**Background**

Toy shops want a small walking elephant for young children: it walks over a table or a hard floor by itself, plays tunes and flashes lights. Parents buy it on price, supply the batteries, and expect it to survive being grabbed while it walks. We plan 200,000 a year.

**Goals**

- It walks forward on four legs at 40 mm/s or more on a smooth table, with sound and light at the same time.
- One control switches everything on and off.
- It runs for 2.5 hours on one set of alkaline AA cells (14.5 mm in diameter and 50.5 mm long at most).
- Factory cost is at most 4.50 euros without cells.

**Constraints**

- Size: at most 190 mm long, 95 mm wide and 125 mm high, everything included.
- Mass: at most 270 g with cells.
- Legs and ears withstand 50 N: a pull sideways on either, and a push on a foot from the side or along the toy.
- Any cover over the lights withstands the 90 N tension test of EN 71-1.
- A child will hold a leg while the toy walks. That must neither break the drive nor let it overheat.
- The cells can be reached only with a tool, and the fastener stays with the toy, as the electric toy standard EN IEC 62115 asks. A cell put in backwards must pass no current.
- Use is indoors, at room temperature, with dust and crumbs but no water.

---

**What the legs ask of one motor**

Walking is light work; a child's hand is not. I plan on 247 g with cells, or 2.4 N. The feet see 50 N, so the child sizes the structure and the held leg sizes the gears.

Two motors, one for each pair of legs, would allow any gait. They would also need a second gear train and something to keep the pairs in step, and the cost aim rules that out. One brushed 130 can motor drives all four legs from one crank shaft.

A front leg on a fixed pivot would swing but never lift. I hang each front leg on a crank pin of 3.5 mm throw and let a slot in its link slide on a fixed post 12 mm from the shaft. The foot, 42 mm below the pin, then lifts by about 8 mm and strokes about 31 mm. A second crank shaft at the hips, 69 mm behind, would need a gear chain past the cells. Instead, a rod of 68.3 mm runs from each crank pin to a rocker arm of 14.5 mm above the hip. The hind legs swing about 14 degrees each way, a 20 mm stroke.

The cranks stand opposite, so a low front foot works with the hind foot on the other side. The hind feet have no lift of their own. The one that returns slides forward with little weight on it.

**Gears that give way**

The worst walking load is every foot slipping at a friction coefficient of 1. With the pin at its lowest, the front foot moves as if on a 13 mm crank: 3.5 × 57.5 / 15.5. That asks 2.4 N × 13 mm = 31 mN m, and I allow 36 with joint losses. The motor gives 1 mN m at 9,000 rpm. Through 97 to 1 at 60% that is 58 mN m at 93 rpm.

A worm would reach that ratio in fewer pieces. At perhaps 35% efficiency it gives 34 mN m, which is too little, and it locks when a child turns a leg. Four spur stages can be driven backwards. They are 10:36, 12:36 and 12:36 in module 0.5, then 10:30 in module 0.6.

At stall the crank sees 260 mN m, or 29 N on the output gear's 9 mm pitch radius. Teeth of module 0.5 and 3 mm width would see about 77 MPa with a form factor of 0.25, too much for acetal. Module 0.6 over a 7.2 mm mesh brings it to 27 MPa. The last gear's axle and the leg's guide post both stand 12 mm from the crank shaft, so they share one line through the housing.

**Cells between the legs**

Two cells would need 0.81 A for the power that three deliver at 0.54 A. That is 2.0 Ah in 2.5 hours, more than I trust an AA cell to give at that drain. Three need 1.35 Ah. A fourth adds 23 g and more bay for run time nobody asked for.

Three cells abreast, with 1.3 mm walls, make a flat-sided housing about 46 mm wide. Mine is 34 mm, and the rods, links and legs stand outside it. The extra 12 mm would take the feet from 85 to 97 mm, over the limit. A bay stepped out only below the rods would spare the feet, but the outer cells would break through the rounded belly at its rear end. So two cells lie side by side and the third nests above them. The lower springs sit off their cells' centres and leave 14.7 mm between them, through which the upper cell passes. A ribbon pulls the cells out.

**Fifty newtons on a foot**

A side push 40 mm below the crank pin puts 2,000 N mm on the pin's root. At 7.2 mm across, with a section modulus of 36 mm³, that is 55 MPa. Acetal yields at about 65, so the pin can't be much thinner.

A push along the toy is worst with the pin at the top, 8.5 mm from the guide post: 50 × 40 / 8.5 = 235 N. The post stands on a 7.4 mm foot, so its 5 mm part is loaded only 1.9 mm out. That gives 35 MPa in ABS if the slot bears evenly, also close to the yield at about 40.

On a hind foot, the push reaches the rod as 50 × 41.5 / 14.5 = 143 N, and some 5% more at the ends of the swing. A flat 1.5 mm rod of acetal would buckle at about 12 N; a full-length rib would raise that to about 146 N with hinged ends. But a rib has to stop 10 mm short of the eyes' centres to clear the links, which costs some of that, and eyes with running play are a poor clamp. So the rod is stamped flat from 1.5 mm steel, some 75 times as stiff as acetal: it carries 12 × 75 = 900 N even with hinged ends. How its eyes wear the pins has to be tested. A side push there would put about 120 MPa on the 5.5 mm hip post alone, so the rocker's hub also bears flat against housing and body.

A sideways pull on a front leg goes through its screw and the crank to the shaft. A plain press fit in a moulded bore varies too much, so the 4 mm steel shaft is knurled under each hub; the knurls have sizes but aren't in the model yet. I estimate 125 N of hold, to be tested. A flat on the shaft lets the cranks stand only opposite.

**Moulds that open across the toy**

At 200,000 a year, moulding pays for nearly everything. The animal splits along its middle into two ABS halves with 1.5 mm walls and 1.5 degrees of draft. Head, trunk, tusks and tail belong to them. The legs are open on their inner face and need no slides. The black ABS housing has all its bearing bores in the line of draw. Gears, cranks, links and rockers are acetal, which runs on steel, on ABS and, at these low speeds, on itself with a little grease. Cranks, links and rockers each serve both sides from one mould, and the steel rods from one die.

The ears are tinted polycarbonate, the two covers clear polystyrene. Polystyrene is brittle, so the snap arms are long: 1.65 mm thick, 15.5 mm long, with 0.8 mm of catch. They bend by 1.5 × 1.65 × 0.8 / 15.5² = 0.8%. Their barbs are square and pegs keep them engaged, so the covers come off only with the body open. I accept that.

The crank shaft is headed from bolt steel. The contacts are stamped from 0.3 mm steel and nickel-plated, the rods from 1.5 mm steel and zinc-plated. Motor, switch, speaker, lamps, screws and gear pins are bought.

**Wires, assembly and service**

The slide switch under the chin cuts all current. The board takes the tune chip, the motor's driver and the back's lamps; another lamp lights the head. The chip stops the motor after a second above 0.6 A, and a stall draws 1.15 A. Nine soldered wires join everything. None crosses a moving joint, and none has a plug, which saves cost.

Motor, axles, shaft and gears go into the left housing half, then the right half closes over them. The board slides into its clips and is soldered from above. The drive is screwed into the left body half; switch, speaker and lamp follow; the right half closes with six screws. Covers, legs and ears follow from outside, and the battery door comes last. Legs and ears can be replaced with a screwdriver.

**Check against the brief**

- Size: met, about 171 × 85 × 110 mm against 190 × 95 × 125, even with the whole 8 mm of foot lift on top.
- Mass: 247 g estimated against 270; to be weighed.
- Speed: to be tested against 40 mm/s. Without slip the hind feet give 62 mm/s and the front feet about 95, so some feet must slip.
- One control: met, by the switch in the cells' only plus wire. Sound and light: to be tested; the board's parts are not drawn, and must be laid out first.
- 2.5 hours: to be tested with real cells. The largest, 14.5 × 50.5 mm, have 14.6 mm between the lower centres and leave the springs 3.7 mm; that fit is to be tried too.
- 50 N on legs: to be tested. Crank pin, guide post and hip post have thin margins. Still to be worked out are the peak at the pin's 0.6 mm fillet, and what the hip post carries once the hub has taken up its play; if that stays above ABS's yield, the post must be thicker.
- 50 N on ears: to be tested. I estimate 42 MPa, close to what polystyrene bears, and a snapped ear is sharp in a child's hand. So the ears are moulded in tinted polycarbonate, which yields at about 60 MPa and bends before it breaks, but costs more per kilogram.
- 90 N on covers: to be tested. The head cover's two arms see only 45 / (10 × 1.65) = 2.7 MPa in tension, and about 13 more in bending, as the barb pulls 1.3 mm off the arm's middle. The barbs and ledges need proof.
- Held leg: to be tested. The gears see 27 MPa in the last stage and about 34 in the one before, which acetal bears, as it yields at about 65. The rod's load rises when a hind leg is held near the end of its swing; what the pins and the hip post see then has to be worked out, and heating with the cut-off needs proof.
- Cells behind a tool: met, by an M2 screw. A washer keeps it in the door; its grip is to be tested.
- Reversed cell: met. Lips stand 1.35 mm off the wall and the contact only 0.7.
- Dust: to be tested; the drive has no seals.
- Cost: not costed. One motor, shared moulds and soldered wires serve it, but the sum against 4.50 euros has to be made before release.
- Volume: moulding and stamping suit 200,000 a year.

design.py (build123d, millimetres) builds the pieces and their assembly, and ends with product, the parts list, where each made piece names the folder of its shop programs. Its other words: bodies: what moves as one, the first standing still; joins: how the copies of a body hold; joints: a tree, each at 0 in the pose drawn; holds_by: the pair that keeps a setting, or hand, or load; flexible: thin and springy; stops: copies that meet at the end of a range; loops: pins that close a linkage; couples: gears, screws, belts and cables; cables: drawn only; order: each copy with the way it comes from, and how far; show: about six seconds of the product at work; along: threaded on before the wire is fixed; yearly: how many are made in a year; spec: the ratings, loads, sizes and flows of such a product; turn: leaves its place by turning; drives: what moves each axis; balances: it walks, flies, swims or balances. Part 1 of 3:

FILE: design.py
"""Walking elephant with light and music.

Pieces are drawn in the toy's side view: X forward, Y up from the floor, Z to the toy's right, which is the line of draw
of nearly every mould. Left-hand pieces are mirrored from the right-hand ones. TOY turns that frame into the shop's.
"""

import functools
import math
from bisect import bisect
from itertools import accumulate

from build123d import *


FLOOR = -0.8  # the lowest corner of a foot, as it stands
TOY = Plane((0, 0, -FLOOR), x_dir=(0, -1, 0), z_dir=(-1, 0, 0)).location
RIGHT, LEFT = 1, -1
WALL, RIB = 1.5, 1.3
LEAN = math.tan(math.radians(1.5))  # draft of the skins
DRAFT = math.tan(math.radians(0.6))  # draft of ribs, bosses and the drive housing
PLAY, RUN = 0.2, 0.25  # between pieces that pass or hold each other; on the diameter of moulded bearings
PRESS, SHAFT_PRESS = 0.05, 0.1  # interference on the motor shaft and on the crank shaft, whose knurls are not drawn

# The skin is modelled in lumps. An egg: centre x, y; how far it is pushed out from the seam; radii x, y, z; tilt; fullness.
BARREL = (-36, 50.5, 0, 51, 30, 30, -2, 2.3)
CHEST = (-13.5, 51, 0, 37.5, 28, 27, 8, 2.6)
BELLY = (-39, 34, 0, 35.5, 17.5, 18, 0, 2.6)
SHOULDER = (4, 47, 10, 16, 17, 14, 0, 2)
HAUNCH = (-63, 42, 9, 15.5, 19, 15.5, 0, 2)
SKULL = (24.5, 74.8, 0, 27, 31.3, 25, 15, 2.4)
CHEEK = (28.6, 62.8, 14.5, 19, 15, 14.6, 25, 2.1)
JAW = (30, 56.2, 0, 21.5, 11.8, 18, 17, 2.3)
SKULL_BASE = 56.5  # under this level the jaw takes over
COLLAR = (45, 66.5, 16, 3.4, 5.4, 5.2, -12, 2.6)  # the fold of skin round a tusk
LIP = (44.5, 53, 0, 9, 5.4, 10.5, -6, 2.2)
TRUNK_TIP = (58.8, 99, 0, 7.8, 4.6, 6.2, -62, 2.5)
TRUNK_DISH = (71.6, 105.8, 20, 12, 12, 12, 0, 2)
SCOOP, SCOOP_ALONG, SCOOP_ACROSS = (66.9, 103.2), 7.5, 14  # the hollow in the trunk's tip: its centre and radii
# A horn: knots of x, y, how far it is pushed out, radius.
TRUNK = [(40, 68, 4, 12.5), (54.5, 65.8, 1, 10.2), (63.5, 69, 0, 8.5), (63, 81, 0, 5.6), (55.5, 89.5, 0, 5), (56.3, 97, 0, 4.8)]
TUSK = [(43, 67, 15.4, 4), (48, 65.9, 14.9, 3.9), (53, 65.3, 13.1, 3.1), (56.8, 67.6, 11.1, 1.8)]
TAIL = [(-71, 70, 0, 3.6), (-79, 72.3, 0, 4.6), (-86, 64, 0, 4.2), (-87, 54, 0, 3), (-89.5, 45, 0, 6.2), (-94, 41.5, 0, 3.6), (-98.5, 41, 0, 1.6)]
TAIL_DEPTH = 0.85
TAIL_HOLLOW = [(-88, 50.5, 0.7), (-95, 41.7, 1), (-87.8, 40.3, 1)]
# Where the sections of each loft lie: a point x, y of its spine, and the headings of the section's two ends.
TORSO_SPINE = [(-90, 52, 90, -90), (-30, 50, 90, -90), (27, 55, 90, -90)]
HEAD_SPINE = [(-6, 81, 90, -90), (6, 77, 90, -90), (19, 73, 89, -89), (28, 70, 80, -82), (35, 67.5, 70, -80), (41, 66, 62, -78),
              (46, 65.5, 62, -76), (53, 66, 80, -70), (59, 68, 110, -46), (63, 73, 140, -15), (63, 79.5, 180, 12), (59.5, 85.5, 210, 30),
              (57, 91, 192, 8), (57, 96, 168, -12), (57, 101, 168, -12), (58.5, 108, 168, -12)]
JOWL_SPINE = [(6, 56, 100, -80), (24, 59, 90, -90), (40, 56, 80, -100), (50, 53, 75, -105), (57, 51.5, 75, -105)]
TUSK_SPINE = [(34, 67.5, 85, -95), (47.5, 66.1, 85, -95), (52.5, 65.9, 95, -85), (60, 69, 115, -65)]
LEG_SPINE = [(0, 19, 180, 0), (0, -20, 180, 0), (2, -56, 180, 0)]
TAIL_SPINE = [(-65, 68, 70, -110), (-79, 72.5, 100, -80), (-85.5, 64, 165, -15), (-87, 54, 172, -8), (-89, 45, 145, -35), (-94, 41.5, 105, -75), (-102, 40.5, 95, -85)]
CREASES = [(3, [(28, 74, 24)]), (1.5, [(2, 75, 17), (20, 48, 16)]), (0.6, [(58, 68, 10)])]  # blends over the cheek, round the neck and along the tusk: radius, and points on them
COLLAR_BLEND, COLLAR_CREASE = 0.8, [(45, 64.5, 20.5), (44.6, 70.6, 19), (47, 71, 17)]
EYE = (45.4, 83.7)
EYE_RELIEF = [(0.4, -0.1), (2.8, -0.1), (5, -0.3), (6.9, -0.8), (7.6, 0.1), (8.3, 1.2), (8.6, 2.4)]  # radius, height over the skin
SMILE = [(68, 57), (58, 56.1), (45, 55), (27, 53.9), (10, 53.4), (2, 53.3)]  # degrees round the lip, y
NECK_EYE, NECK_EYE_D, NECK_EYE_BORE = (-5.6, 82.4), 6.4, 2.6  # takes the leading cord
BELLY_LUG, BELLY_LUG_D, BELLY_LUG_HALF, LUG_SEAT = (-2, 20.5), 6.6, 6.5, 2.9
SOUND_SLOTS, SOUND_SLOT = [(42.4, 50.9), (45.4, 51.2)], (1.3, 2.4)

# Walking gear: sized for the motor's stall on a held leg, and for a child's 50 N on a foot from any side
CRANK, THROW, CRANK_POSE = (4, 43.5), 3.5, 193
GUIDE_LEAN = 9  # the guide post stands over the last gear's axle
GUIDE_D, GUIDE_FOOT_D, GUIDE_FILLET, CORE_D = 5, 7.4, 0.5, 1.9  # it is cored out, as are the axles' pillars
HIP, HIP_D, ROCKER_ARM, ROCKER_LEAN = (-65, 45), 5.5, 14.5, -10
PIN_D, NECK_D, TIP_D, PIN_FILLET = 7, 5.6, 4.6, 0.6  # a crank pin steps down as its moment falls, and its tip takes the leg's screw
CRANK_Z, ROD_Z, LINK_Z = (14.1, 17.1), (17.3, 18.8), (19, 20.6)
CRANK_HUB_D, CRANK_HUB_Z, CRANK_DISC_D, CRANK_DISC_X, PIN_END = 7.6, 8.2, 13, 1.3, 25
FRONT_POST, HIND_POST, POST_SHOULDER, POST_END = (9.8, 8), (8.6, 6.8), 26.5, 31  # the posts that key the legs: diameter, and width over the flats
ROD_WIDE, ROD_EYE_D, ROD_BOW = 6, 10.2, -2.5
ROD_BACK, ROD_FILLET = 2.5, 4  # its straight edge lies that far from the line of the eyes; the blend into an eye
LINK_HUB_D, LINK_WIDE, LINK_TIP, LINK_LONG, LINK_FILLET = 10.2, 14, 8.4, 20.5, 1
LINK_WEB = (9, 14.2, 0.8)  # it ties the slot's cheeks together, over the guide post: width, how far it reaches from the pin, and thickness
LINK_STEP, ROCKER_HUB_D, ROCKER_STEP = 8, 11.4, 8.5  # clear of the rod's eye, both step down to its level
POCKET_Z, LEG_Z = 23.7, 24.7  # floor of the leg pockets; open face of the legs
SHOULDER_POCKET = [(-16.5, 20, 1), (-16.5, 64.5, 18), (22.5, 64.5, 18), (22.5, 20, 1)]
HIP_POCKET = [(-90, 20, 1), (-90, 63.5, 5), (-53, 63.5, 14), (-38.5, 20, 1)]
SHOULDER_WINDOW = [(-5.3, 34.3, 8), (-5.3, 54.5, 8), (13.4, 54.5, 7), (13.4, 34.3, 9)]
HIP_WINDOW_D = HIND_POST[0] + 0.7  # the rocker's outer bearing

# Legs, about their screw: the horn, how deep it is for its width, the sole, how far the toes are turned and lowered, and the angle of the socket
LEG_WALL, RECESS_D, SOCKET_WALL = 1.4, 6.8, 1.6
FRONT_LEG = dict(knots=[(0, 2.5, 0, 13.6), (0, -10.5, 0, 11.6), (-1.3, -25, 0, 11.3), (1.5, -37.5, 0, 15.8)], deep=1.15, sole=-42, toes=(0, 0), key=0)
HIND_LEG = dict(knots=[(0, 2.6, 0, 14.4), (1.3, -10, 0, 13.4), (1.4, -24, 0, 13.5), (2.8, -36.5, 0, 16.8)], deep=0.92, sole=-41.5, toes=(-6, -1.6), key=-15)
TOE_GROOVES = ([(-4, -30), (10, -30), (24, -30.7), (34, -32.2), (38.5, -35), (37.5, -38.5), (35, -43)],
               [(38.5, -35), (45, -32.2), (57, -30.9), (70, -32.2), (78, -36), (80, -43)])  # degrees round from the front, y

# Ears: the rim as x, y and the height of its bead; it lies on a dish that flares backward
EAR_RIM = [(30.8, 90, 4.4), (27.3, 99.4, 4.4), (20.2, 105, 4.2), (12.1, 107.4, 3.8), (4, 107.2, 3.4), (-3.6, 104.2, 3), (-8, 97.7, 2.6), (-7.5, 90, 2.4),
           (-5.6, 83.5, 2.4), (-3.1, 76, 2.4), (-0.8, 68.6, 2.6), (5.5, 64.2, 2.8), (14, 64.9, 3), (23.2, 71, 3.6), (29.4, 79.8, 4.2)]
EAR_MIDDLE, EAR_Z, EAR_FLARE, EAR_CUP, EAR_WALL = (10, 87), 28.9, (-0.2, 0.06), (0.006, 0.009), 1.8
EAR_SWELL, EAR_SWELL_FROM, EAR_SWELL_TO = 1.9, 0.05, 0.6  # the head's side thickens toward the root, between these shares of the way in from the rim
EAR_COVE = [(-0.4, 22.4), (0.3, 24.4), (1.7, 25.8), (2.7, 27), (3.4, 29.5)]  # behind the root, a cove runs out into the dish: how far, and z
EAR_FOLDS = ([(19.5, 89.5), (15.5, 95), (8, 98.6), (-1.5, 97.8)], [(19, 99.5), (13, 103), (6, 103.8), (0, 102.3)])
EAR_ROOT, EAR_ROOT_SIZE, EAR_SCREW, EAR_SCREW_Z = (19.5, 82.2), 14, (19.5, 84.5), 25.4
EAR_SEAT_Z, EAR_BOSS_Z, EAR_PILOT_Z, EAR_LIGHT = 20.5, 24, 16.8, (19.5, 77.2, 6, 2)

# Clear covers: half of the outline in plan (x, z), and the tabs (x, width, z of their outer face)
COVER_GAP, COVER_WALL, BEAD_R, BEAD_HIGH = 0.15, 1.8, 1.5, 0.6  # the beads stand in even rows
CAP_OUTLINE = [(8.5, 0), (10.3, 7), (15, 11.8), (19, 14.2), (27, 14.2), (32, 13.8), (36.8, 11.2), (35, 7.6), (31.5, 5), (36, 3.2), (40.6, 0)]
SADDLE_OUTLINE = [(-56.5, 0), (-56, 9), (-54.5, 17), (-51.5, 22.3), (-44, 24), (-36, 24.2), (-28, 23.8), (-20, 22), (-13.5, 17.5), (-10.3, 9), (-9.5, 0)]
CAP_TABS, SADDLE_TABS = [(23.6, 10, 14.2)], [(-43, 8, 23.9), (-27, 8, 23.6)]
TAB_WALL, TAB_LONG, BARB, BARB_FILLET, TAB_FILLET = 1.65, 15.5, 0.9, 0.3, 1  # for a pull of 90 N on a cover, and long enough for PS to bend by under 0.9%
FRINGE_WIDE, FRINGE_R, FRINGE_HIGH, SCALLOPS = 4.6, 1.1, 0.55, 44  # round the back cover runs a row of beads, and from it a rib into each scallop
CAP_OPENING, SADDLE_OPENING = (13, 31, 8), (-50.5, -15.2, 13)  # from x, to x, half width
PEG_D, CAP_PEGS, SADDLE_PEGS = 1.6, (16.6, 29.9), (-35, -19.5)  # they stand in the opening, and keep the barbs of both sides engaged

# Gear train, 97 to 1
MODULE, MOTOR_TEETH, PINION_TEETH, WHEEL_TEETH, SHIFT, BACKLASH = 0.5, 10, 12, 36, 0.3, 0.1
LAST_MODULE, LAST_TEETH, OUTPUT_TEETH = 0.6, 10, 30  # the last stage is coarser and wider, for the stall
WHEEL_WIDE, PINION_WIDE, GEAR_STEP, FIRST_WHEEL_Z = 3, 6, 3.6, 11.8
OUTPUT_WIDE, OUTPUT_GAP, LAST_WIDE, OUTPUT_HUB_D = 7.5, 0.8, 8, 7.6  # the gap to the last gear's wheel is more than the end float of both
WEB_D, WEB, GATE_CIRCLE = 13.6, 1.7, 10.2  # the wheels are cored out to a web, on which the stubs of their gates stay below the faces
AXLE_D, AXLE_LONG, AXLE_ENDS, AXLE_SPARE, AXLE_FIT = 2, 20, (-0.5, -5, -8.6), 0.6, 0.03  # each stands on the floor of its left seat; the right one has room for the longest pin
AXLE_LAND = 7.7  # the length of a gear's bore; over it the hub is relieved
SHAFT_D, SHAFT_FLAT, SHAFT_HALF, SHAFT_LEAD, SHAFT_COLLAR, MOTOR_Y = 4, 1.5, 15.6, 0.3, (6, 1.6), 62.3  # the flat lies that far from the axis; the collar's diameter and length
KNURL_D, KNURL_PITCH, KNURL_LONG, KNURL_CLEAR = 4.15, 0.5, 6, 1  # cross knurls keep the hubs on against a pull on a leg; they stay clear of the shaft's ends and collar

# Drive housing and cell bay, for three AA cells (IEC LR6, 14.5 x 50.5)
CASE_WALL, CASE_HALF, NOSE_X, NOSE_HALF, CASE_TOP, CASE_BOTTOM, CASE_BACK = 1.3, 17, -5, 13.8, 73.8, 31, -69.5
BAY_X, BAY_ROOF, BAY_SILL = (-64.4, -9.2), 51.1, 26.6
CELL_PITCH, CELL_Y, CELL_LONG = 14.6, 31, 50.3
STRIP, LOWER_PAD, UPPER_PAD = 0.3, (1.5, 12.2, -3.4, 5.2), (4.6, 3.6)  # pads of the contacts: across and up from the lower cells; half sizes
PAD_BARB = (1.2, 0.1)  # length and height; one on each edge of a lower pad bites into its slot
LIP_HIGH, LIP_LAP, LIP_RAMP, CAP_ROOM = 1.35, 0.9, 1.4, 4.2  # the bay's lips: over the wall, and over a pad; their lead-in; the room above a lower cell's axis for its plus cap
SOLDER_TAB, TAB_EDGE, TAB_HOLE = (3.2, 4.2), -0.1, (1, 1.6)  # width and length; its outer face; its hole, and how far that is from the tip
DIMPLE_D, SPRING_SEAT_D, DIMPLE_HIGH = 2.6, 1.8, 0.4  # one meets a cell's plus cap between the lips, which keep a reversed cell off it; the other centres a spring
SPRING_D, SPRING_WIRE, SPRING_FITTED, SPRING_FREE = 3.6, 0.4, 3.9, 6.6
SPRING_Z = 9.15  # the lower springs stand so far out on their cells' minus faces that the upper cell passes between them
RIBBON_X, RIBBON_WIDE, RIBBON, RIBBON_LAP, RIBBON_TAIL = -36, 8, 0.12, 9, 18  # its thickness; how far it is glued on, and how far its free end runs on under the cells
CASE_SCREWS, FRONT_LUG, REAR_LUG = [(-46.4, 68.8), (-72.4, 41.5), (18, 54.2)], (9.5, 69.5), (-75, 50)
LUG_D, LUG_GUSSET = 7.2, (0.9, 9)  # thickness and height
CASE_DOWELS, CASE_DOWEL_D, CASE_DOWEL_LONG, DOWEL_EAR = [(-72.6, 58.5), (15.2, 63.2)], 2.2, 6.5, (4.6, 2.5)  # they meet before the contacts and the axles do
WIRE_D, WIRE_CLIPS, WIRE_CLIP_Z = 0.9, [(2, 32.4, -90), (15.2, 45, 0), (-62.5, 64.5, 90)], (3.5, 6.5)  # where each stands on the wall, and the way that it faces; its floor and its top
MOTOR_WIRES, MOTOR_WIRE_Z = (6, -6), 13.2  # the motor's tags, along x; the slots in the roof lead their wires out beside the board
DOOR_OUTLINE, DOOR_SCREW_X, DOOR_SEAT_Y, NUT_Y = [(-7.4, 15, 4.5), (-61, 15, 3), (-73.3, 5, 3)], -69, 27.6, 28.7  # half of it in plan, with corner radii
DOOR_FLOOR, DOOR_WASHER, TONGUE = 1.3, (4.5, 0.5), (2.4, 1.7, 3.2)  # under the screw's head; the washer; length, thickness and half width
CELL_RIBS, CASE_SEAT_Y = (-50, -22), 34.6  # there the body halves bear on its sides, over the bay's end walls, and take a pull on a leg off its lugs
MOTOR_FACE, CAN, END_BOSS_D = 10, (15, 20, 25), 10  # motor 130

# Screws: 2.3 for plastics
PILOT_D, CLEAR_D, WELL_D, WELL_ROUND, BOSS_D, SEAT = 1.85, 2.5, 5, 0.8, 4.6, 1.6
WELLS = [(62, 69.6), (22.4, 47.4), (5, 85), (-58, 71.4)]  # trunk, throat, nape, rump
RIGHT_WELLS, CASE_LUGS = [*WELLS, REAR_LUG], [FRONT_LUG, REAR_LUG]  # the screw behind the thigh clamps the housing's rear lug too
DOWELS, DOWEL_D = [(45.6, 90), (53.4, 93), (-84.2, 54)], 1.5  # locating pins on the rim

# Electrics
KNOB, KNOB_X, KNOB_Y, KNOB_TRAVEL, OVERTRAVEL = 3.8, 34, 40.6, 4, 0.2
SWITCH, SWITCH_Y, LEVER, KNOB_FLANGE = (5.6, 5, 11.6), 49.1, 1.8, 1  # body x, y, z; its underside
SWITCH_EARS = (19.5, 0.5, 15, 2.2)  # its mounting plate: length, thickness, and its holes' spacing and diameter
SPEAKER, SPEAKER_D, SPEAKER_RIM, SPEAKER_FORKS = (33, 59), 27, 2.2, (-12.2, 1, 12.2)  # the outer forks take its rim right from the seam
FUNNEL = {LEFT: 0.3, RIGHT: 0.9}  # at the forks' mouths; the right half closes over what stands in the left
LAMP = (22.5, 73)  # under the middle of the head's opening, with its lens level with the ears' light bars
BOARD, BOARD_AT, BOARD_CLIPS = (34, 18, 1), (-32, 75.5), (-31, -19.5)


# ---- Sizes that follow from the above

def polar(at, r, angle):
    return at[0] + r * math.cos(math.radians(angle)), at[1] + r * math.sin(math.radians(angle))


def heading(a, b):
    return math.degrees(math.atan2(b[1] - a[1], b[0] - a[0]))


GEAR_SPAN = MODULE * (PINION_TEETH + WHEEL_TEETH) / 2
GUIDE = polar(CRANK, GEAR_SPAN, 90 + GUIDE_LEAN)
SECOND_AXLE = (GUIDE[0] - math.sqrt(GEAR_SPAN**2 - (MOTOR_Y - GUIDE[1]) ** 2), MOTOR_Y)
FIRST_AXLE = (SECOND_AXLE[0] - GEAR_SPAN, MOTOR_Y)
MOTOR = (FIRST_AXLE[0] - MODULE * (MOTOR_TEETH + WHEEL_TEETH) / 2, MOTOR_Y)
AXLES = [(at, FIRST_WHEEL_Z - k * GEAR_STEP) for k, at in enumerate((FIRST_AXLE, SECOND_AXLE, GUIDE))]
PINIONS = (PINION_WIDE, PINION_WIDE, LAST_WIDE)
OUTPUT_Z = AXLES[-1][1] - OUTPUT_GAP - OUTPUT_WIDE
SHAFT_KNURLS = [(z, z + KNURL_LONG) for z in (KNURL_CLEAR - SHAFT_HALF, OUTPUT_Z + KNURL_CLEAR, SHAFT_HALF - KNURL_CLEAR - KNURL_LONG)]
LEG_SEAT_Z = POST_END + LEG_WALL  # the floor of a leg's recess
DOOR_HEAD_Y = DOOR_SEAT_Y - DOOR_WASHER[1] - DOOR_FLOOR
ROD_LONG = round(math.dist(CRANK, polar(HIP, ROCKER_ARM, 90 + ROCKER_LEAN)), 1)
TOP_CELL_Y = CELL_Y + round(CELL_PITCH * math.sqrt(3) / 2, 1)


def crank_angle(side):
    return CRANK_POSE if side == RIGHT else CRANK_POSE - 180


def crank_pin(side):
    return polar(CRANK, THROW, crank_angle(side))


def shoulder_angle(side):
    return heading(crank_pin(side), GUIDE) - 90


def rocker_angle(side):
    span = math.dist(HIP, crank_pin(side))
    return heading(HIP, crank_pin(side)) + math.degrees(math.acos((span**2 + ROCKER_ARM**2 - ROD_LONG**2) / (2 * span * ROCKER_ARM))) - 90


def rocker_pin(side):
    return polar(HIP, ROCKER_ARM, 90 + rocker_angle(side))


# ---- Clay: each shape is a function that says how far a point lies outside it

def egg(lump):
    cx, cy, out, rx, ry, rz, tilt, n = lump
    cos, sin = math.cos(math.radians(tilt)), math.sin(math.radians(tilt))

    def clay(x, y, z):
        u, v, w = abs((x - cx) * cos + (y - cy) * sin) / rx + 1e-9, abs((y - cy) * cos - (x - cx) * sin) / ry, max(z - out, 0) / rz
        k = (u**n + v**n + w**n) ** (1 / n)
        return (k - 1) / math.hypot((u / k) ** (n - 1) / rx, (v / k) ** (n - 1) / ry, (w / k) ** (n - 1) / rz)
    return clay


def mixed(a, b, t):
    return tuple(p + (q - p) * t for p, q in zip(a, b))


def flowing(knots, passes=4):
    """The knots with their corners cut until they flow."""
    for _ in range(passes):
        knots = [knots[0], *(mixed(a, b, t) for a, b in zip(knots, knots[1:]) for t in (0.25, 0.75)), knots[-1]]
    return knots


def horn(knots, deep=1.0):
    """A ball that swells and shrinks as it runs along the knots; deep stretches it across the toy."""
    path = flowing(knots)

    @functools.lru_cache(64)
    def tallest(x, y):
        rise = lambda ball: ball[3] ** 2 - (ball[0] - x) ** 2 - (ball[1] - y) ** 2
        k = max(range(len(path)), key=lambda i: rise(path[i]))
        near = path[max(k - 1, 0):k + 2]
        return max((mixed(a, b, t / 6) for a, b in zip(near, near[1:]) for t in range(7)), key=rise)

    def clay(x, y, z):
        cx, cy, out, r = tallest(x, y)
        return math.hypot(x - cx, y - cy, max(z - out, 0) / deep) - r
    return clay


def blend(a, b, width):
    return min(a, b) - max(width - abs(a - b), 0) ** 2 / (4 * width)


def drafted(clay):
    return lambda *p: clay(*p) + LEAN * p[2]


barrel, chest, belly, shoulder, haunch = map(egg, (BARREL, CHEST, BELLY, SHOULDER, HAUNCH))
skull, cheek, jaw, lip, trunk_tip, trunk_dish = map(egg, (SKULL, CHEEK, JAW, LIP, TRUNK_TIP, TRUNK_DISH))
trunk, crown, tail = horn(TRUNK), drafted(skull), drafted(horn(TAIL, TAIL_DEPTH))


@drafted
def torso(*p):
    return blend(blend(blend(barrel(*p), chest(*p), 5), belly(*p), 6), min(shoulder(*p), haunch(*p)), 4)


@drafted
def head(*p):
    nose = -blend(-blend(trunk(*p), trunk_tip(*p), 1.5), trunk_dish(*p), 1.5)
    return blend(-blend(-skull(*p), p[1] - SKULL_BASE, 6), nose, 2.5)


@drafted
def jowl(*p):
    return blend(blend(cheek(*p), jaw(*p), 3), lip(*p), 3.5)


def leg_clay(leg):
    return drafted(horn(leg["knots"], leg["deep"]))


def crossing(outside, step=1.0):
    """The first t above 0 at which outside(t) turns positive."""
    low = 0.0
    while outside(low + step) < 0:
        low += step
    for _ in range(13):
        step /= 2
        low += step * (outside(low + step) < 0)
    return low


def reach(clay, start, way, depth=0.0):
    """Where a ray from inside comes to depth under the skin; both sides of the seam are alike."""
    start, way = Vector(start), Vector(way).normalized()
    (x, y, z), (u, v, w) = start, way
    return start + way * crossing(lambda t: clay(x + u * t, y + v * t, abs(z + w * t)) + depth, 3.0)


def normal(clay, p):
    return Vector(*(clay(*(p + d)) - clay(*(p - d)) for d in (Vector(0.05, 0, 0), Vector(0, 0.05, 0), Vector(0, 0, 0.05)))).normalized()


def evenly(rows, gaps, count):
    """count + 1 rows at even steps along a chain of rows with these gaps."""
    run = [0, *accumulate(gaps)]
    spots = [(min(bisect(run, s := run[-1] * k / count), len(gaps)) - 1, s) for k in range(count + 1)]
    return [mixed(rows[i], rows[i + 1], (s - run[i]) / gaps[i]) for i, s in spots]


def sculpt(clay, spine, depth, sections, points, skirt):
    """The right half of a clay shape, depth under its skin, lofted through sections along the spine. It runs on past the seam by skirt."""
    def across(row, z=0.0):
        x, y, *ends = row
        (ux, uy), (vx, vy) = (polar((0, 0), 1, a) for a in ends)
        path = lambda t: (x + (t * (ux - vx) + (math.hypot(t, 4) - 4) * (ux + vx)) / 2, y + (t * (uy - vy) + (math.hypot(t, 4) - 4) * (uy + vy)) / 2)
        return path, -crossing(lambda t: clay(*path(-t), z) + depth), crossing(lambda t: clay(*path(t), z) + depth)

    def arch(row, count):
        path, a, b = across(row)
        spots = [path((a + b) / 2 - (b - a) / 2 * math.cos(math.pi * k / count)) for k in range(count + 1)]
        return [(x, y, crossing(lambda z: clay(x, y, z) + depth, 4.0) if 0 < k < count else 0) for k, (x, y) in enumerate(spots)]

    line = flowing(spine)
    line = evenly(line, [math.dist(a[:2], b[:2]) for a, b in zip(line, line[1:])], 2400)
    line = [row for row in line if clay(*row[:2], 0) + depth < -0.04]
    line = [line[k] for k in sorted({round((len(line) - 1) * (1 - math.cos(math.pi * k / 160)) / 2) for k in range(161)})]
    marks = [arch(row, 4) for row in line]
    wires = []
    for row in evenly(line, [max(map(math.dist, a, b)) for a, b in zip(marks, marks[1:])], sections):
        fine = arch(row, 3 * points)
        curve = evenly(fine, [math.dist(a, b) for a, b in zip(fine, fine[1:])], points)
        path, a, b = across(row)
        _, a1, b1 = across(row, 0.2)
        ways = [(Vector(*path(a1), 0.2) - Vector(path(a))).normalized(), (Vector(path(b)) - Vector(*path(b1), 0.2)).normalized()]
        top = Edge.make_spline(curve, [way * math.dist(*curve[:2]) for way in ways], parameters=list(range(points + 1)), scale=False)
        under = Edge.make_spline([(*path(b + (a - b) * k / 8), -skirt) for k in range(9)], parameters=list(range(9)))
        wires.append(Wire([top, Edge.make_line(top @ 1, under @ 0), under, Edge.make_line(under @ 1, top @ 0)]))
    return Solid.make_loft(wires)


def patch(clay, depth, xs, y, spread, way=1):
    """A sector of a clay shape about the line y on the seam, upward or downward (way), across both halves."""
    wires = []
    for k in range(13):
        x = xs[0] + (xs[1] - xs[0]) * k / 12
        rim = [reach(clay, (x, y, 0), (0, way * math.cos(a), math.sin(a)), depth) for a in (math.radians(spread * (i / 8 - 1)) for i in range(17))]
        wires.append(Wire([Edge.make_spline(rim, parameters=list(range(17))), Edge.make_line(rim[-1], (x, y, 0)), Edge.make_line((x, y, 0), rim[0])]))
    return Solid.make_loft(wires)


def ring(points):
    """A smooth closed wire through the points, in two edges, so that a loft of such rings doesn't twist."""
    points, half = [Vector(p) for p in points], len(points) // 2
    ways = [(points[k + 1] - points[k - 1]) * 0.53 for k in (0, half)]
    return Wire([Edge.make_spline(run, [a / pace, b / pace], parameters=[k * pace for k in range(len(run))], scale=False)
                 for run, a, b, pace in ((points[:half + 1], *ways, 1), (points[half:] + points[:1], *ways[::-1], 2))])


def cord(points, r):
    """A round tool along the points, for grooves and folds."""
    path = Edge.make_spline(points)
    return Solid.sweep(Face(Wire.make_circle(r, Plane(path @ 0, z_dir=path % 0))), Wire([path]))


# ---- Drafted features along Z

def post(at, d, z0, z1, draft=DRAFT):
    """Round, d across at z0, and wider by the draft toward z1."""
    base = Plane((*at, z0), z_dir=(0, 0, z1 - z0))
    return Solid.make_cone(d / 2, d / 2 + draft * abs(z1 - z0), abs(z1 - z0), base) if draft else Solid.make_cylinder(d / 2, abs(z1 - z0), base)


def lead_in(at, d, z, way):
    """The chamfer at the mouth of a hole of d, which runs on from z along way."""
    return post(at, d - 0.1, z + 0.35 * way, z - 0.05 * way, 1)


def outline(corners, grow=0.0):
    """A wire through corners x, y, radius, with its sides moved out by grow."""
    points = [Vector(c[:2]) for c in corners]
    turn = math.copysign(1, sum(a.cross(b).Z for a, b in zip(points, points[1:] + points[:1])))
    arcs = []
    for k, corner in enumerate(corners):
        a, b = (points[k] - points[k - 1]).normalized(), (points[(k + 1) % len(points)] - points[k]).normalized()
        out = Vector(a.Y + b.Y, -a.X - b.X) * (turn / (1 + a.dot(b)))
        tip, convex = points[k] + out * grow, math.copysign(1, a.cross(b).Z * turn)
        r = max(corner[2] + convex * grow, 0.2) if corner[2] else 0
        run = r * math.tan(math.acos(a.dot(b)) / 2)
        arcs.append((tip - a * run, tip - (out - out.normalized()) * (r * convex), tip + b * run))
    edges = []
    for arc, after in zip(arcs, arcs[1:] + arcs[:1]):
        edges += [Edge.make_three_point_arc(*arc)] if arc[0] != arc[2] else []
        edges.append(Edge.make_line(arc[2], after[0]))
    return Wire(edges)


def prism(corners, z0, z1, grow=0.0, draft=DRAFT):
    """The outline at z0, and wider by the draft toward z1."""
    base, tall = Face(outline(corners, grow + draft * abs(z1 - z0))), abs(z1 - z0)
    base = base if base.normal_at().Z > 0 else Face(outline(corners[::-1], grow + draft * tall))
    solid = Solid.extrude_taper(base, (0, 0, tall), math.degrees(math.atan(draft))) if draft else Solid.extrude(base, (0, 0, tall))
    return (solid if z0 > z1 else solid.mirror(Plane.XY)).translate((0, 0, z1))


def oblong(x0, x1, y0, y1, r=0):
    return [(x0, y0, r), (x1, y0, r), (x1, y1, r), (x0, y1, r)]


def about(at, wide, high, r=0):
    return oblong(at[0] - wide / 2, at[0] + wide / 2, at[1] - high / 2, at[1] + high / 2, r)


def block(x0, x1, y0, y1, z0, z1):
    return Solid.make_box(x1 - x0, y1 - y0, z1 - z0, Plane((x0, y0, z0)))


def handed(part, side):
    return part if side == RIGHT else part.mirror(Plane.XY)


def upright(half, y0, y1, grow=0.0):
    """A prism along Y on an outline given in plan, as the x, z and perhaps radius of its right half's corners."""
    corners = [(*corner, 0)[:3] for corner in half]
    corners += [(x, -z, r) for x, z, r in corners[::-1]]
    return Plane.XZ.location * prism(corners, -y1, -y0, grow, 0)


def lengthwise(points, x0, x1):
    """A prism along X on an outline given as z, y."""
    return Solid.extrude(Face(Wire.make_polygon([(x0, y, z) for z, y in points])), (x1 - x0, 0, 0))


def height(clay, at, depth=0.0):
    return reach(clay, (*at, 0), (0, 0, 1), depth).Z


# ---- Body halves

@functools.cache
def hide(depth):
    """The right half of the animal as one solid, depth under its skin, with the leg pockets and the ear's seat."""
    with BuildPart() as form:
        add(sculpt(torso, TORSO_SPINE, depth, 48, 24, 1))
        add([prism(pocket, POCKET_Z - depth, 36, depth, 4 * LEAN) for pocket in (SHOULDER_POCKET, HIP_POCKET)], mode=Mode.SUBTRACT)
        add(sculpt(head, HEAD_SPINE, depth, *((70, 26) if depth else (84, 36)), 2))
        add(sculpt(jowl, JOWL_SPINE, depth, 48, 28, 0.5))
        add(sculpt(drafted(horn(TUSK)), TUSK_SPINE, depth, 48, 16, 0.7))
        add(prism(about(EAR_ROOT, EAR_ROOT_SIZE, EAR_ROOT_SIZE, 2), EAR_SEAT_Z - depth, 30, depth, LEAN), mode=Mode.SUBTRACT)
    return form.part


def eye_relief():
    """The tool that leaves the eye as a low dome in a dished rim."""
    middle = Vector(*EYE, height(crown, EYE))
    face, profile, rings = Plane(middle, z_dir=normal(crown, middle)), flowing(EYE_RELIEF), []
    for k, (r, lift) in enumerate(evenly(profile, [math.dist(a, b) for a, b in zip(profile, profile[1:])], 40)):
        spots = [face.from_local_coords(polar((0, 0), r, a)) for a in range(0, 360, 30)]
        sags = [reach(crown, p - face.z_dir * 6, face.z_dir) - p for p in spots]
        follows = min(k, (40 - k) / 6, 1)  # the first and last rings are flat
        rings.append(ring([p + sag * follows + face.z_dir * (lift - (1 - follows) * r * r / 50) for p, sag in zip(spots, sags)]))
    return Solid.make_loft(rings)


def scoop():
    with BuildPart() as tool:
        with BuildSketch(Plane.XZ):
            with Locations((SCOOP_ALONG - SCOOP_ACROSS, -0.4)):
                Circle(SCOOP_ACROSS)
            with Locations((0, -1)):
                Rectangle(SCOOP_ACROSS, 8, align=Align.MIN, mode=Mode.INTERSECT)
        revolve(axis=Axis.Z)
    return tool.part.translate(SCOOP)


@functools.cache
def body_skin():
    """The outside of a body half: blends, tusk collar, tail, neck eye, ear boss, belly lug, the eye's rim and dome, the trunk's hollow and the line of the mouth."""
    with BuildPart() as skin:
        add(hide(0))
        for r, spots in CREASES:
            fillet([skin.edges().sort_by_distance(spot)[0] for spot in spots], r)
        add(sculpt(drafted(egg(COLLAR)), TUSK_SPINE, 0, 40, 16, 0.3))
        fillet([skin.edges().sort_by_distance(spot)[0] for spot in COLLAR_CREASE], COLLAR_BLEND)
        add(sculpt(tail, TAIL_SPINE, 0, 40, 10, 1.5))
        add([post(NECK_EYE, NECK_EYE_D, 1.6, -0.5, LEAN), post(EAR_SCREW, BOSS_D, EAR_BOSS_Z, EAR_SEAT_Z - 0.5)])
        add(prism(oblong(*(BELLY_LUG[0] + s * BELLY_LUG_D / 2 for s in (-1, 1)), BELLY_LUG[1] - BELLY_LUG_D / 2, 30, BELLY_LUG_D / 2 - 0.1), BELLY_LUG_HALF, -0.5, 0, LEAN))
        split(bisect_by=Plane.XY)
        add([eye_relief(), scoop()], mode=Mode.SUBTRACT)
        smile = [reach(jowl, (LIP[0] - 2.5, y, 0), (math.cos(math.radians(a)), 0, math.sin(math.radians(a)))) for a, y in SMILE]
        smile = [p + normal(jowl, p) * (0.35 if k else 0.85) for k, p in enumerate(smile)]
        add(cord([*smile, smile[-1] - Vector(0, 0, 1.4)], 0.75), mode=Mode.SUBTRACT)
    return skin.part


def openings():
    """What is left open along the seam: the cell bay, the knob's slot with the land for its flange, and under both covers, with the ways for their arms."""
    tools = [upright(DOOR_OUTLINE, 12, 36), block(KNOB_X - KNOB / 2 - PLAY, KNOB_X + KNOB / 2 + PLAY, 43, 47.9, -1, (KNOB + KNOB_TRAVEL) / 2 + OVERTRAVEL),
             block(KNOB_X + 1, KNOB_X + SWITCH[0] / 2 + PLAY, SWITCH_Y - KNOB_FLANGE - 0.3, SWITCH_Y, -1, 4.6)]
    for (x0, x1, half), tabs, (y0, y1) in ((SADDLE_OPENING, [], (65, 84)), (CAP_OPENING, CAP_TABS, (96, 109))):
        notches = [(x + way * (wide / 2 + PLAY), out) for x, wide, z in tabs for way, out in ((-1, half), (-1, z + 0.1), (1, z + 0.1), (1, half))]
        tools.append(upright([(x0, half - 3), (x0 + 2, half), *notches, (x1 - 0.2, half), (x1, half - 4)], y0, y1))
    for (x, wide, z), sunk in zip(SADDLE_TABS, tab_slots()):
        tools.append(prism(oblong(x - wide / 2 - PLAY, x + wide / 2 + PLAY, 62, sunk.bounding_box().min.Y + 0.2), z + 0.1, z - 5) - sunk)
    return tools


def slot(x, wide, y0, y1, mouth, floor, funnel):
    """The gap of a fork at x, which runs out from the seam to its floor and flares at its mouth."""
    flare = [(-1, funnel), (mouth, funnel), (mouth + 1.3 * funnel, 0), (floor, 0)]
    return lengthwise([(z, y0 - more) for z, more in flare] + [(z, y1 + more) for z, more in flare[::-1]], x - wide / 2, x + wide / 2)


def body_ribs(side):
    """Pockets for the switch and the speaker, the shelf that carries the lamp, the ribs that hold the housing, and the ledges for the covers' barbs"""
    (wide, _, long), (span, plate, *_), funnel = SWITCH, SWITCH_EARS, FUNNEL[side]
    cheek_x, ear_slot = wide / 2 + RIB / 2 + 0.3, (SWITCH_Y - 0.05, SWITCH_Y + plate + 0.1)
    ribs = [prism(about((KNOB_X + s * cheek_x, SWITCH_Y), RIB, 9), 0, 30) - upright([(KNOB_X - wide / 2 - 0.9, 0.01), (KNOB_X - wide / 2, 1.5), (KNOB_X + wide / 2, 1.5), (KNOB_X + wide / 2 + 0.9, 0.01)], SWITCH_Y - 0.6, 55)
            for s in (-1, 1)]
    jaws = [(KNOB_X, RIB, SWITCH_Y - 2.2, 5, long / 2 - 1.1), *((KNOB_X + s * 2.7, 1.8, SWITCH_Y + 1.5, 2, long / 2 + PLAY / 2) for s in (-1, 1))]  # one under the switch's plate, and two over it
    ribs += [prism(about((x, y), thick, high), mouth, 30) - slot(x, 4, *ear_slot, mouth, span / 2 + PLAY, funnel) for x, thick, y, high, mouth in jaws]
    for dx in SPEAKER_FORKS:
        chord = math.sqrt((SPEAKER_D / 2) ** 2 - (abs(dx) - RIB / 2) ** 2)
        x, mouth = SPEAKER[0] + dx, 0 if abs(dx) > SPEAKER_D / 2 - 2 else chord - 2.2
        ribs.append(prism(about((x, SPEAKER[1] + SPEAKER_RIM / 2), RIB, 6.2), mouth, 30) - slot(x, 2, SPEAKER[1] - PLAY / 2, SPEAKER[1] + SPEAKER_RIM + PLAY / 2, mouth, chord + PLAY, funnel))
    ribs.append(prism(about((LAMP[0], LAMP[1] + 1.1 + RIB / 2), 7.6, RIB), 0, 30) - Solid.make_cylinder(2.55, 6, Plane((*LAMP, 0), z_dir=(0, 1, 0))))
    for clay, tabs in ((crown, CAP_TABS), (torso, SADDLE_TABS)):
        for x, wide, z in tabs:
            under = tab_levels(clay, (x, wide, z))[1] + 0.1
            ribs += [prism(oblong(x - wide / 2, x + wide / 2, under, under + RIB), z + 0.1, 30), prism(oblong(x - RIB / 2, x + RIB / 2, under + 0.5, under + TAB_LONG), z + 0.2, 30)]
    ribs.append(prism(about((BOARD_AT[0] + BOARD[0] / 2 + PLAY + RIB / 2, CASE_TOP + 3.3), RIB, 6), BOARD[1] / 2 - 1, 30))  # also keeps the board in its clips
    return ribs + [prism(about((x, CASE_SEAT_Y), RIB, 5), CASE_HALF, 30) for x in BAY_X]


def tab_slots():
    """The back cover's arms pass through slots under its fringe. They are sunk from outside down to where the skin meets an arm's outer face."""
    levels = [max(reach(torso, (x + dx, 60, z), (0, 1, 0)).Y for dx in (-wide / 2, wide / 2)) for x, wide, z in SADDLE_TABS]
    return [prism(oblong(x - wide / 2 - PLAY, x + wide / 2 + PLAY, y + 0.1, 78), z - TAB_WALL - BARB - 2 * PLAY, 30) for (x, wide, z), y in zip(SADDLE_TABS, levels)]


@functools.cache
def body_outside(side):
    """The skin with what is sunk into it from outside: the back cover's slots, the holes for the ear's screw and the cord, and on the right the screw wells with their rounded mouths."""
    with BuildPart() as outside:
        add(body_skin())
        holes = [*tab_slots(), post(NECK_EYE, NECK_EYE_BORE, -1, 3, LEAN), post(EAR_SCREW, PILOT_D - 0.1, EAR_PILOT_Z, 25), lead_in(EAR_SCREW, PILOT_D, EAR_BOSS_Z, -1)]
        if side == RIGHT:
            for at in RIGHT_WELLS:
                add(post(at, WELL_D, SEAT, 32), mode=Mode.SUBTRACT)
                fillet([e for e in outside.edges(Select.LAST).filter_by(GeomType.BSPLINE) if all(math.dist(at, ((e @ t).X, (e @ t).Y)) < WELL_D / 2 + 0.5 for t in (0, 0.5, 1))], WELL_ROUND)
            holes += [post(BELLY_LUG, 4.7, LUG_SEAT, BELLY_LUG_HALF + 1), *(post(at, CLEAR_D, -1, 4, 0) for at in (*RIGHT_WELLS, BELLY_LUG))]
        add(holes, mode=Mode.SUBTRACT)
    return outside.part


@functools.cache
def body_room(side):
    """The hollow of a half, less its bosses and ribs."""
    with BuildPart() as room:
        add(hide(WALL))
        if side == RIGHT:
            bosses = [post(at, WELL_D + 2.2, 0, 30) for at in RIGHT_WELLS]
        else:
            bosses = [post(at, BOSS_D, 0, 30) for at in WELLS] + [post(at, BOSS_D, SEAT, 30) for at in CASE_LUGS]
        bosses += [post(at, 3.6, 0, 30) for at in DOWELS] + [post(SCOOP, 2 * SCOOP_ALONG + 2.2, 0, 8, LEAN)]
        bosses += [post(EAR_SCREW, BOSS_D, EAR_PILOT_Z - 1, 30), post(HIP, ROCKER_HUB_D + 1, LINK_Z[1] + PLAY, 30)]  # the pad at the hip keeps the rocker in
        add(bosses + body_ribs(side) + tab_slots(), mode=Mode.SUBTRACT)
    return room.part


def body_bores(side):
    """What is cut from inside: openings, the windows for the legs' posts, the ear's light and the sound, the hollow of the tail's tuft, and the holes in the bosses."""
    tools = [*openings(), prism(SHOULDER_WINDOW, 27, 12), post(HIP, HIP_WINDOW_D, 26, 18), prism(about(EAR_LIGHT, *EAR_LIGHT[2:], 0.5), 22, 18, 0.15),
             *(prism(about(at, *SOUND_SLOT, 0.4), 14, 1) for at in SOUND_SLOTS), prism(TAIL_HOLLOW, 1.8, -1, 0, LEAN)]
    if side == RIGHT:
        return tools + [post(at, DOWEL_D + PLAY, 2.4, -1, LEAN) for at in DOWELS]
    under = lambda at: min(height(lambda *p: min(head(*p), jowl(*p), torso(*p)), at, 1.2), 18)
    for at, mouth, floor in [*((at, 0, under(at)) for at in WELLS), *((at, SEAT, under(at)) for at in CASE_LUGS), (BELLY_LUG, 0, BELLY_LUG_HALF - 0.9)]:
        tools += [post(at, PILOT_D + 0.06 - 2 * DRAFT * (floor - mouth), floor, mouth - 1), lead_in(at, PILOT_D + 0.1, mouth, 1)]
    return tools + [post(polar(BELLY_LUG, 4.6, 90), 3, BELLY_LUG_HALF - WALL, -1)]  # cores out the lug's root


def dowels():
    return [post(at, DOWEL_D, -1.8, 0, 2 * LEAN) for at in DOWELS]


def body_half(side):
    with BuildPart() as half:
        add(body_outside(side))
        add(body_room(side), mode=Mode.SUBTRACT)
        add(body_bores(side), mode=Mode.SUBTRACT)
        if side == LEFT:
            add(dowels())
    return handed(half.part, side)


def make_right_body():
    return body_half(RIGHT)


def make_left_body():
    return body_half(LEFT)


# ---- Legs, about their screw, with the open face at z = 0

def leg_form(leg, depth):
    """The leg as one solid, depth under its skin."""
    above_sole = Plane((0, leg["sole"] + depth, 0), z_dir=(0, 1, -LEAN))
    return sculpt(leg_clay(leg), LEG_SPINE, depth, 40, 14, 1).split(above_sole)


def keyed(size, z0, z1, grow=0.0):
    """A post's four flats, narrowest at z1."""
    d, flats = size
    return post((0, 0), d + 2 * grow, z1, z0) & prism(about((0, 0), flats, flats), z1, z0, grow)


@functools.cache
def leg_shell(hind):
    """A front leg's socket reaches down over the round of its post, since the body gives that post no outer bearing."""
    leg, size = (HIND_LEG, HIND_POST) if hind else (FRONT_LEG, FRONT_POST)
    clay, socket, floor = leg_clay(leg), POST_SHOULDER + PLAY - LEG_Z, POST_END - LEG_Z
    mouth = socket if hind else PLAY
    with BuildPart() as room:
        add(leg_form(leg, LEG_WALL))
        add([post((0, 0), size[0] + 2 * SOCKET_WALL + 0.3 * (not hind), mouth, 20), prism(oblong(-0.45, 0.45, -45, -4), 5, 20)], mode=Mode.SUBTRACT)
    with BuildPart() as shell:
        add(leg_form(leg, 0))
        sole = shell.faces().sort_by(Axis.Y)[0]
        fillet(sole.edges().sort_by(SortBy.LENGTH)[-1], 1.6)
        split(bisect_by=Plane.XY)
        add(post((0, 0), RECESS_D, floor + LEG_WALL, 20, LEAN), mode=Mode.SUBTRACT)
        fillet([e for e in shell.edges(Select.LAST) if e.bounding_box().min.Z > floor + LEG_WALL + 1], 0.8)
        for groove, r in zip(TOE_GROOVES, (0.9, 0.8)):
            turn, drop = leg["toes"]
            ways = [(y + drop * (y > leg["sole"]), Vector(math.cos(t := math.radians(a + turn * (a > 0))), 0, math.sin(t))) for a, y in groove]
            add(cord([reach(clay, (0, y, 0), way, 0.4 - r) for y, way in ways], r), mode=Mode.SUBTRACT)
        add(room.part, mode=Mode.SUBTRACT)
        add([keyed(size, socket - 1, floor, PLAY / 2).rotate(Axis.Z, leg["key"]), post((0, 0), CLEAR_D if hind else TIP_D + RUN + 0.1, floor - 1, floor + 2, 0)], mode=Mode.SUBTRACT)
        if not hind:
            add([post((0, 0), size[0] + 0.32, socket, -1), lead_in((0, 0), size[0] + 0.4, mouth, 1)], mode=Mode.SUBTRACT)
    return shell.part


def make_right_front_leg():
    return leg_shell(False)


def make_left_front_leg():
    return handed(leg_shell(False), LEFT)


def make_right_hind_leg():
    return leg_shell(True)


def make_left_hind_leg():
    return handed(leg_shell(True), LEFT)


# ---- Ears

def ear_dish(x, y, cupped=True):
    """The height of the ear's middle surface."""
    u, v = x - EAR_MIDDLE[0], y - EAR_MIDDLE[1]
    return EAR_Z + EAR_FLARE[0] * u + EAR_FLARE[1] * v + cupped * (EAR_CUP[0] * u * u + EAR_CUP[1] * v * v)


def under_ear():
    """All that lies on the head's side of that surface."""
    wires = []
    for x in (-30, -10, 10, 30, 50):
        arc = [Vector(x, y, ear_dish(x, y)) for y in (45, 87, 129)]
        feet = [Vector(x, p.Y, 0) for p in arc]
        wires.append(Wire([Edge.make_spline(arc, parameters=[0, 1, 2]), Edge.make_line(arc[2], feet[2]), Edge.make_line(feet[2], feet[0]), Edge.make_line(feet[0], arc[0])]))
    return Solid.make_loft(wires)


@functools.cache
def ear():
    rings = []
    for k in range(-20, 21):
        points = []
        for x, y, bead in EAR_RIM:
            share = 0.92 * (k / 20) ** 2
            inset = share * math.dist((x, y), EAR_MIDDLE)
            half = math.sqrt(inset * (bead - inset)) if inset < bead / 2 else EAR_WALL / 2 + (bead - EAR_WALL) / 2 * math.exp(-((2 * inset / bead - 1) ** 2))
            at, t = mixed((x, y), EAR_MIDDLE, share), min(max((share - EAR_SWELL_FROM) / (EAR_SWELL_TO - EAR_SWELL_FROM), 0), 1)
            swell = (k < 0) * EAR_SWELL * math.sin(t * math.pi / 2) ** 2
            points.append((*at, ear_dish(*at, abs(k) < 20) + math.copysign(half if abs(k) < 20 else EAR_WALL / 2, k) - swell))
        rings.append(ring(points))
    with BuildPart() as root:
        frame = about(EAR_ROOT, EAR_ROOT_SIZE - PLAY, EAR_ROOT_SIZE - PLAY, 2)
        (x0, y0, r), _, (x1, y1, _), _ = frame
        add(prism(frame, EAR_SEAT_Z, 32))
        add(Solid.make_loft([outline([(x0 - out, y0 - out, r + out), (x1 - 1, y0 + 0.6, r), (x1 - 1, y1 - 0.6, r), (x0 - out, y1 + out, r + out)]).translate((0, 0, z)) for out, z in EAR_COVE]))
        add(prism(frame, 33, EAR_SEAT_Z - 1, -1.3), mode=Mode.SUBTRACT)
        add([post(EAR_SCREW, WELL_D + 2.2, EAR_BOSS_Z, 32), prism(about(EAR_LIGHT, EAR_LIGHT[2], EAR_LIGHT[3], 0.5), EAR_SEAT_Z - 2.5, 32)])  # the bar keys the ear and leads the light in
        x, y = EAR_ROOT
        slope = (ear_dish(x + 0.5, y) - ear_dish(x - 0.5, y), ear_dish(x, y + 0.5) - ear_dish(x, y - 0.5), -1)
        split(bisect_by=Plane((x, y, ear_dish(x, y)), z_dir=slope))
    with BuildPart() as part:
        add(Solid.make_loft(rings))
        add([cord([(*at, ear_dish(*at) + EAR_WALL / 2 + r - deep * (0 < k < 3) + 0.1) for k, at in enumerate(fold)], r) for fold, r, deep in zip(EAR_FOLDS, (4, 2), (0.7, 0.5))], mode=Mode.SUBTRACT)
        add(root.part)
        add([post(EAR_SCREW, WELL_D, EAR_SCREW_Z, 32), post(EAR_SCREW, CLEAR_D, EAR_BOSS_Z - 1, 30, 0)], mode=Mode.SUBTRACT)
    return part.part


def make_right_ear():
    return ear()

def make_left_ear():
    return handed(ear(), LEFT)


# ---- Clear covers and the battery door, which are drawn along Y

def cap_patch(depth):
    return patch(crown, depth, (3.5, 44.5), 78 + depth, 50 + 2 * depth)


def saddle_patch(depth):
    return patch(torso, depth, (-61, -5), 52 + depth, 74 + 2 * depth)


def belly_patch(depth):
    return patch(torso, depth, (-78 - depth / 2, -3 + depth / 2), 46 + depth, 58 + 2 * depth, -1)


def tab_levels(clay, tab):
    """Where a cover's tab starts, and the top of its barb, under the body's ledge."""
    x, wide, z = tab
    top = max(reach(clay, (x + dx, 60 if clay is torso else 85, z - TAB_WALL), (0, 1, 0), -COVER_GAP).Y for dx in (-wide / 2, wide / 2)) + 0.3
    return top, top - TAB_LONG


def beads(clay, spots):
    points = [reach(clay, (x, 60 if clay is torso else 85, z), (0, 1, 0), -COVER_GAP - COVER_WALL) for x, z in spots]
    balls = []
    for p in points:
        up = normal(clay, Vector(p.X, p.Y, abs(p.Z)))
        up = Vector(up.X, up.Y, math.copysign(up.Z, p.Z))
        balls.append(Solid.make_sphere(BEAD_R, Plane(p + up * (BEAD_HIGH - BEAD_R), x_dir=-up, z_dir=up.cross(Vector(1, 0, 0)))))
    return balls


def within(half, spot, margin):
    """Whether a point of the plan lies margin or more inside an outline."""
    x, z = spot[0], abs(spot[1]) + 1e-6
    edge = flowing(half, 2)
    inside = sum((a[1] > z) != (b[1] > z) and x < a[0] + (z - a[1]) * (b[0] - a[0]) / (b[1] - a[1]) for a, b in zip(edge, edge[1:])) % 2
    return inside and min(math.dist((x, z), p) for p in flowing(edge, 2)) > margin


def peg(clay, x, z):
    y = reach(clay, (x, 60 if clay is torso else 85, z), (0, 1, 0)).Y
    return along_y(x, y - 2.4, y + 1, PEG_D, DRAFT).translate((0, 0, z))


def barbed_arm(clay, tab):
    """A cover's snap arm, rounded into its barb and into the shell."""
    x, wide, z = tab
    top, catch = tab_levels(clay, tab)
    back, under = z - TAB_WALL - 0.15, min(reach(clay, (x + dx, 60 if clay is torso else 85, z - TAB_WALL), (0, 1, 0), -COVER_GAP).Y for dx in (-wide / 2, wide / 2))
    profile = [(back - TAB_FILLET, top + 0.9, 0), (back - TAB_FILLET, under + 0.75, 0), (back, under - 0.25, 2), (z - TAB_WALL, catch - 2.4, 0), (z - 0.3, catch - 2.4, 0), (z + BARB, catch - 0.5, 0),
               (z + BARB, catch, 0), (z, catch, BARB_FILLET), (z - 0.15, top - 0.2, 0), (back - 0.2, top + 0.9, 0)]
    with BuildPart() as arm:
        extrude(Plane.ZY.offset(-x) * Face(outline(profile)), wide / 2, both=True)
        with BuildSketch(Plane.XY):
            with Locations((x, top + 1)):
                Trapezoid(wide, 22, 89.3, rotation=180, align=(Align.CENTER, Align.MIN))
        extrude(amount=30, mode=Mode.INTERSECT)
    return arm.part


def cover(clay, layer, rim, tabs, spots, pegs, half, ribs=()):
    """A beaded shell that lies on the clay, trimmed to its rim, with barbed arms and pegs on each side."""
    with BuildPart() as part:
        add(layer(-COVER_GAP - COVER_WALL))
        if ribs:
            add(ribs)
        add(rim, mode=Mode.INTERSECT)
        add(beads(clay, spots))
        add(layer(-COVER_GAP), mode=Mode.SUBTRACT)
        add([handed(block(x - wide / 2 - 0.3, x + wide / 2 + 0.3, 50, 112, z - 0.25, 30), side) for x, wide, z in tabs for side in (RIGHT, LEFT)],
            mode=Mode.SUBTRACT)  # the rim is cut back over each barb, to let the mould's steel pass
        fittings = [barbed_arm(clay, tab) for tab in tabs] + [peg(clay, x, half - (PEG_D + PLAY) / 2) for x in pegs]
        add([handed(shape, side) for shape in fittings for side in (RIGHT, LEFT)])
    return part.part


def make_head_cover():
    corners = [(x, z, 0.9 if x > 30 else 5) for x, z in CAP_OUTLINE]
    corners += [(x, -z, r) for x, z, r in corners[-2:0:-1]]
    spots = [(x, z) for row in range(-6, 7) for k in range(14) if within(CAP_OUTLINE, (x := 9 + 2.8 * k + 1.4 * (row % 2), z := 2.35 * row), 1.25)]
    return cover(crown, cap_patch, Plane.XZ.location * prism(corners, -109, -95, -0.25, 1.5 * LEAN), CAP_TABS, spots, CAP_PEGS, CAP_OPENING[2])


def make_back_cover():
    middle, edge = (SADDLE_OUTLINE[0][0] + SADDLE_OUTLINE[-1][0]) / 2, flowing(SADDLE_OUTLINE)
    edge = evenly(edge, [math.dist(a, b) for a, b in zip(edge, edge[1:])], SCALLOPS // 2)
    inward = lambda spot, way: mixed(spot, (middle, 0), way / math.dist(spot, (middle, 0)))
    tips = [mixed(a, b, 0.5) for a, b in zip(edge, edge[1:])]
    edge += [(x, -z) for x, z in edge[-2:0:-1]]
    wires = []
    for y, grow in ((64, 0.15), (86, -0.55)):
        points = [Vector(x, y, z) for x, z in (inward(spot, -grow) for spot in edge)]
        pairs = zip(points, points[1:] + points[:1])
        wires.append(Wire([Edge.make_three_point_arc(a, (a + b) / 2 + (b - a).cross(Vector(0, 1, 0)) * 0.2, b) for a, b in pairs]))  # the scalloped fringe
    ribs = []
    for tip in tips:
        run = [(inward(tip, way), lift) for way, lift in ((FRINGE_WIDE - 0.9, -0.15), (FRINGE_WIDE / 2, FRINGE_HIGH - 0.1), (0.6, FRINGE_HIGH), (-1.2, FRINGE_HIGH))]
        rib = cord([reach(torso, (x, 55, z), (0, 1, 0), FRINGE_R - COVER_GAP - COVER_WALL - lift) for (x, z), lift in run], FRINGE_R)
        ribs += [handed(rib, side) for side in (RIGHT, LEFT)]
    border = [(x, side * z) for x, z in (inward(tip, FRINGE_WIDE + 0.4) for tip in tips) for side in (RIGHT, LEFT)]
    field = [(x, z) for row in range(-7, 8) for k in range(15) if within(SADDLE_OUTLINE, (x := -54.7 + 3.1 * k, z := 19.6 * math.sin(row / 8) / math.sin(7 / 8)), FRINGE_WIDE + 2.4)]
    return cover(torso, saddle_patch, Solid.make_loft(wires, ruled=True), SADDLE_TABS, border + field, SADDLE_PEGS, SADDLE_OPENING[2], ribs)


def along_y(x, y0, y1, d, draft=0.0):
    """Round on the seam at x, d across at y0, and wider by the draft toward y1."""
    return Plane.XZ.location * post((x, 0), d, -y0, -y1, draft)


def door_ledge():
    """The level at which the door's tongue lies on the body's wall."""
    return reach(torso, (DOOR_OUTLINE[0][0] + TONGUE[0], 40, TONGUE[2]), (0, -1, 0), WALL).Y + 0.05


def make_battery_door():
    front, ledge, (long, thick, half), (washer, seat) = DOOR_OUTLINE[0][0], door_ledge(), TONGUE, DOOR_WASHER
    with BuildPart() as fittings:
        add([Plane.XZ.location * prism(about((sum(BAY_X) / 2, z), 42, 0.9), CELL_PITCH / 2 + PLAY / 2 - CELL_Y, -14) for z in (-CELL_PITCH / 2, CELL_PITCH / 2)])  # carry the lower cells
        add(along_y(DOOR_SCREW_X, DOOR_SEAT_Y - PLAY, 18, 6.4, DRAFT))
        add([Plane.XZ.location * prism(oblong(front - back, front - fore, -z, z), -ledge - thick - rise, -18) for back, fore, z, rise in ((1.5, PLAY, half + 0.3, 0.1), (6, 1, 0.6, -0.2))])  # the tongue's stem and its buttress
        add(belly_patch(WALL / 2), mode=Mode.INTERSECT)
    with BuildPart() as door:
        add(belly_patch(0))
        add(upright(DOOR_OUTLINE, 10, 40, -PLAY), mode=Mode.INTERSECT)
        add(belly_patch(WALL), mode=Mode.SUBTRACT)
        add(fittings.part)
        add(block(front - 0.8, front + long, ledge, ledge + thick, -half, half))  # the tongue
        add([along_y(DOOR_SCREW_X, DOOR_HEAD_Y, 16, 4.3, DRAFT), along_y(DOOR_SCREW_X, 20, 30, 2.2), along_y(DOOR_SCREW_X, DOOR_SEAT_Y - seat, 30, washer + PLAY)], mode=Mode.SUBTRACT)
    return door.part


# ---- Drive housing, which is also the cell bay

def case_outline():
    back, front = BAY_X[0] - CASE_WALL, BAY_X[1] + CASE_WALL
    return [(-41, CASE_TOP, 3), (-45, 64.5, 2), (CASE_BACK, 64.5, 5), (CASE_BACK, 38.5, 2), (back, 38.5, 0.5), (back, CASE_BOTTOM, 0), (front, CASE_BOTTOM, 0),
            (front, 39.5, 1), (-1.5, 32.4, 4), (15.2, 32.4, 10.5), (15.2, 59, 9), (-0.4, CASE_TOP, 9)]


def case_form(depth, seam):
    """A half of the housing as one solid, depth under its outside, from z = seam. Its nose is narrower, to take the crank."""
    with BuildPart() as form:
        add(prism(case_outline(), CASE_HALF - depth, seam, -depth))
        if not depth:
            chamfer(form.faces().sort_by(Axis.Z)[-1].edges(), 0.7)
        add(prism(oblong(NOSE_X - depth, 30, 20, 80), NOSE_HALF - depth, 20), mode=Mode.SUBTRACT)
    return form.part


def between_walls(profile, half):
    """A room between the bay's end walls, out to half; profile: how far it stays from each wall, and y."""
    return prism([(BAY_X[1] - off, y, 0) for off, y in profile] + [(BAY_X[0] + off, y, 0) for off, y in profile[::-1]], half, -1)


def bay_room():
    """The room for the cells: the end walls and their lips slope away at the mouth, and lead a cell in."""
    _, edge, low, _ = LOWER_PAD
    return [between_walls([(-0.1, 19), (STRIP, 24), (LIP_HIGH, CELL_Y + low + 0.4), (LIP_HIGH, BAY_ROOF - 0.15)], CASE_HALF - CASE_WALL),
            between_walls([(-0.15, 19), (STRIP, 25), (STRIP, CELL_Y)], edge - LIP_LAP)]
